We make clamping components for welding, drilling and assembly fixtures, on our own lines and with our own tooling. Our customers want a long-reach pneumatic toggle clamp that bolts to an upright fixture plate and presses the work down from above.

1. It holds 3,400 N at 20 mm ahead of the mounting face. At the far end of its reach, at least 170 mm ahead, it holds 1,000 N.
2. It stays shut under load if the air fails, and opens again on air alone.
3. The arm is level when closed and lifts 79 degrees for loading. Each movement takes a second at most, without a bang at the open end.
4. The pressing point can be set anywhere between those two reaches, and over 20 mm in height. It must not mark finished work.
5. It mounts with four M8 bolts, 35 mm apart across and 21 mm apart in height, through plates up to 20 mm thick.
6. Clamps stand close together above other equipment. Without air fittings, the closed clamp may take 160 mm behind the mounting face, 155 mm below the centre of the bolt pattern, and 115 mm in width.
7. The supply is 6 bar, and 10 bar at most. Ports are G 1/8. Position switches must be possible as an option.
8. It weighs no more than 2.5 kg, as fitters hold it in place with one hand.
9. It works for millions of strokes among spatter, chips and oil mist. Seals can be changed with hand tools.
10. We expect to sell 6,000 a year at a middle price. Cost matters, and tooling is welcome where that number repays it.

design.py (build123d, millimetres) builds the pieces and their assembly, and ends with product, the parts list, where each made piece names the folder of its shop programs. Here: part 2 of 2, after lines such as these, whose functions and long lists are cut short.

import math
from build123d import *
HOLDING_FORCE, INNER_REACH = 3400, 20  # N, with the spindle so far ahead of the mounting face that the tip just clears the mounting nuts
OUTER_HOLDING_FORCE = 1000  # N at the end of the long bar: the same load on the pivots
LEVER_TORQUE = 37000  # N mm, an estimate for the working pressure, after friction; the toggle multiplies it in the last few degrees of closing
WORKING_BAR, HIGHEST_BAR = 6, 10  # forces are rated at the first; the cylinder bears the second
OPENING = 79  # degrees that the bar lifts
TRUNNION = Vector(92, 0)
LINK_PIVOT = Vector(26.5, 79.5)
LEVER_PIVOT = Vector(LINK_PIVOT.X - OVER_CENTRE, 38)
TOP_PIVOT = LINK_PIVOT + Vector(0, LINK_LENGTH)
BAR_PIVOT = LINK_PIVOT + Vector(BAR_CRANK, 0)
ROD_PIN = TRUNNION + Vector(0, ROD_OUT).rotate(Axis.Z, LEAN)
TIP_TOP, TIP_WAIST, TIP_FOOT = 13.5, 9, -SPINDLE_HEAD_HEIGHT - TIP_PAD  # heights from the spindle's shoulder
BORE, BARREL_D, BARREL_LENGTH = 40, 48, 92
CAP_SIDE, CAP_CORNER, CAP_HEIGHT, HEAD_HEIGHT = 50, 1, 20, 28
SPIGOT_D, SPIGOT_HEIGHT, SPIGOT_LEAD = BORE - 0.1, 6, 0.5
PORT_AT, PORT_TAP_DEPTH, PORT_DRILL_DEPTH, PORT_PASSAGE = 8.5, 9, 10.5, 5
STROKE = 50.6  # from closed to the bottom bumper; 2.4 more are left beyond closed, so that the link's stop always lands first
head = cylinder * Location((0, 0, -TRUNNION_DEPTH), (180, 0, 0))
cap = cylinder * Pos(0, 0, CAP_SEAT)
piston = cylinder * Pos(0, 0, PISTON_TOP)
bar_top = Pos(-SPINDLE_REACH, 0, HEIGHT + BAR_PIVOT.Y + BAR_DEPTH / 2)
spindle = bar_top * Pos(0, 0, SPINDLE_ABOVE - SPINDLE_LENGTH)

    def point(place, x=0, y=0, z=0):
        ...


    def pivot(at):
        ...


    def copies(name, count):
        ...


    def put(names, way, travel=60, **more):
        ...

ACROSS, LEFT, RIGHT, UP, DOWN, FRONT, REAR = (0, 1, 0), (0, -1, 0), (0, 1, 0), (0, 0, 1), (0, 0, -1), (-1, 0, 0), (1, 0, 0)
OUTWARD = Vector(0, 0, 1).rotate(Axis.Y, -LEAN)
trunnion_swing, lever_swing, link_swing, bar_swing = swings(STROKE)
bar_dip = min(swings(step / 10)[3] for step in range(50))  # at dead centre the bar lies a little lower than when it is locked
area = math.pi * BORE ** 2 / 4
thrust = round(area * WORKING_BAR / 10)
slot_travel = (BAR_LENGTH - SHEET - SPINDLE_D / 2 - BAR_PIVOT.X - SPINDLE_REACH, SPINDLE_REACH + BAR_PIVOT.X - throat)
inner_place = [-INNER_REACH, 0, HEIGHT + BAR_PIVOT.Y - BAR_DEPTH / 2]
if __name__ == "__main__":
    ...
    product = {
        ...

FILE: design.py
        "joints": [
            {"name": "trunnion", "type": "hinge", "on": "frame", "moves": "cylinder", "at": pivot(TRUNNION), "axis": ACROSS, "range": [0, trunnion_swing]},
            {"name": "piston", "type": "slide", "on": "cylinder", "moves": "rod", "at": point(piston), "axis": OUTWARD, "range": [-STROKE, 0]},
            {"name": "lever", "type": "hinge", "on": "frame", "moves": "lever", "at": pivot(LEVER_PIVOT), "axis": ACROSS, "range": [0, lever_swing]},
            {"name": "link", "type": "hinge", "on": "lever", "moves": "link", "at": pivot(TOP_PIVOT), "axis": ACROSS, "range": [0, link_swing]},
            {"name": "bar", "type": "hinge", "on": "frame", "moves": "bar", "at": pivot(BAR_PIVOT), "axis": ACROSS, "range": [bar_dip, bar_swing]},
            {"name": "spindle place", "type": "slide", "on": "bar", "moves": "spindle", "at": point(bar_top), "axis": REAR, "range": [-slot_travel[0], slot_travel[1]],
             "holds_by": ["Saddle washer-1", "Bar-1"]},
        ],
        "loops": [
            {"between": ["rod", "lever"], "at": pivot(ROD_PIN), "axis": ACROSS},
            {"between": ["link", "bar"], "at": pivot(LINK_PIVOT), "axis": ACROSS},
        ],
        "stops": [
            {"joint": "piston", "at": 0, "between": ["Link-1", "Bar-1"]},
            {"joint": "piston", "at": -STROKE, "between": ["Piston-1", "Bumper-2"]},
            {"joint": "spindle place", "at": -slot_travel[0], "between": ["Spindle-1", "Bar-1"]},
            {"joint": "spindle place", "at": slot_travel[1], "between": ["Spindle-1", "Bar-1"]},
        ],
        "drives": [{"joint": "piston", "by": ["Barrel-1", "Piston-1"], "rated": thrust, "peak": int(area * HIGHEST_BAR / 10), "speed": 300}],
        "tools": [{"on": "Tip-1", "at": point(spindle, z=TIP_FOOT), "payload_kg": 0}],  # it presses, and lifts nothing
        "order": [
            {"put": ["Bracket-1"]},
            {"group": "linkage", "steps": [
                {"put": ["Bar-1"]},
                put(copies("Short bush", 2), LEFT), put("Link-1", UP), put("Short rivet-2", LEFT),
                put("Right base plate-1", RIGHT), put(copies("Long bush", 2), LEFT), put("Spacer-1", LEFT), put("Left base plate-1", LEFT), put("Short rivet-1", LEFT),
                put("Right lever-1", RIGHT), put("Left lever-1", LEFT), put(copies("Long rivet", 2), LEFT)]},
            put("@linkage", UP, 80),
            put(copies("Mounting bolt", 4), REAR, 120), put(copies("Mounting nut", 4), FRONT),
            {"group": "piston and rod", "steps": [
                {"put": ["Piston-1"]},
                put("Piston O-ring-1", OUTWARD), put("Magnet ring-1", OUTWARD), put("Wear band-1", OUTWARD),
                put("Piston seal-1", OUTWARD), put("Piston seal-2", -OUTWARD),
                put("Rod-1", OUTWARD), put("Piston washer-1", -OUTWARD), put("Piston nut-1", -OUTWARD)]},
            {"group": "bottom end", "steps": [{"put": ["Bottom cap-1"]}, put("Cushion seal-1", OUTWARD), put("Barrel O-ring-2", OUTWARD), put("Bumper-2", OUTWARD)]},
            {"group": "cylinder", "steps": [
                {"put": ["Head-1"]},
                put("Rod bush-1", -OUTWARD), put("Rod seal-1", OUTWARD), put("Barrel O-ring-1", -OUTWARD), put("Bumper-1", -OUTWARD),
                put("@piston and rod", -OUTWARD, 140), put("Barrel-1", -OUTWARD, 80), put("@bottom end", -OUTWARD),
                put(copies("Tie bolt", 4), -OUTWARD, 140)]},
            put("@cylinder", REAR, 80),
            put("Trunnion sleeve-1", LEFT), put("Trunnion sleeve-2", RIGHT), put("Lock washer-1", LEFT), put("Lock washer-2", RIGHT),
            put("Trunnion screw-1", LEFT), put("Trunnion screw-2", RIGHT),
            put("Eye sleeve-1", LEFT), put("Rod pin-1", LEFT), put("Rod pin nut-1", RIGHT),
            # The tip is moulded on the spindle, not pushed on
            {"group": "spindle", "steps": [{"put": ["Spindle-1"]}, put("Tip-1", DOWN), put("Spindle nut-2", UP, 80), put("Saddle washer-2", UP, 80)]},
            put("@spindle", DOWN), put("Saddle washer-1", UP), put("Spindle nut-1", UP),
        ],
        "show": [
            {"move": {"piston": -STROKE}, "seconds": 1.5}, {"move": {"piston": 0}, "seconds": 1.5},
            {"move": {"piston": -STROKE}, "seconds": 1.5}, {"move": {"piston": 0}, "seconds": 1.5},
        ],
        "stands": False,
        "mounted": copies("Mounting bolt", 4),  # they pass through the fixture's plate, which brings its own nuts
        "spec": {
            "grams": 2060,
            "mates": [["Head-1", "G1/8"], ["Bottom cap-1", "G1/8"]],
            "work": [{"drive": "piston", "by": "fluid", "out": "bar", "travel": OPENING, "rated": thrust},
                     {"drive": "piston", "by": "fluid", "out": "lever", "travel": round(lever_swing), "newtons": LEVER_TORQUE, "rated": thrust}],
            "loads": [{"on": "Bar-1", "newtons": HOLDING_FORCE, "way": UP, "at": inner_place},
                      {"on": "Tip-1", "newtons": OUTER_HOLDING_FORCE, "way": UP, "at": point(spindle, z=TIP_FOOT)}, {"in": "Barrel-1", "bar": HIGHEST_BAR}],
            "flows": [{"of": "air", "bar": HIGHEST_BAR, "in": point(end, CAP_SIDE / 2 - 2, 0, -PORT_AT), "out": point(end, BORE / 2 - 2, 0, SPIGOT_HEIGHT + 1.5), "bore": 2}
                      for end in (cap, head)],
        },
    }
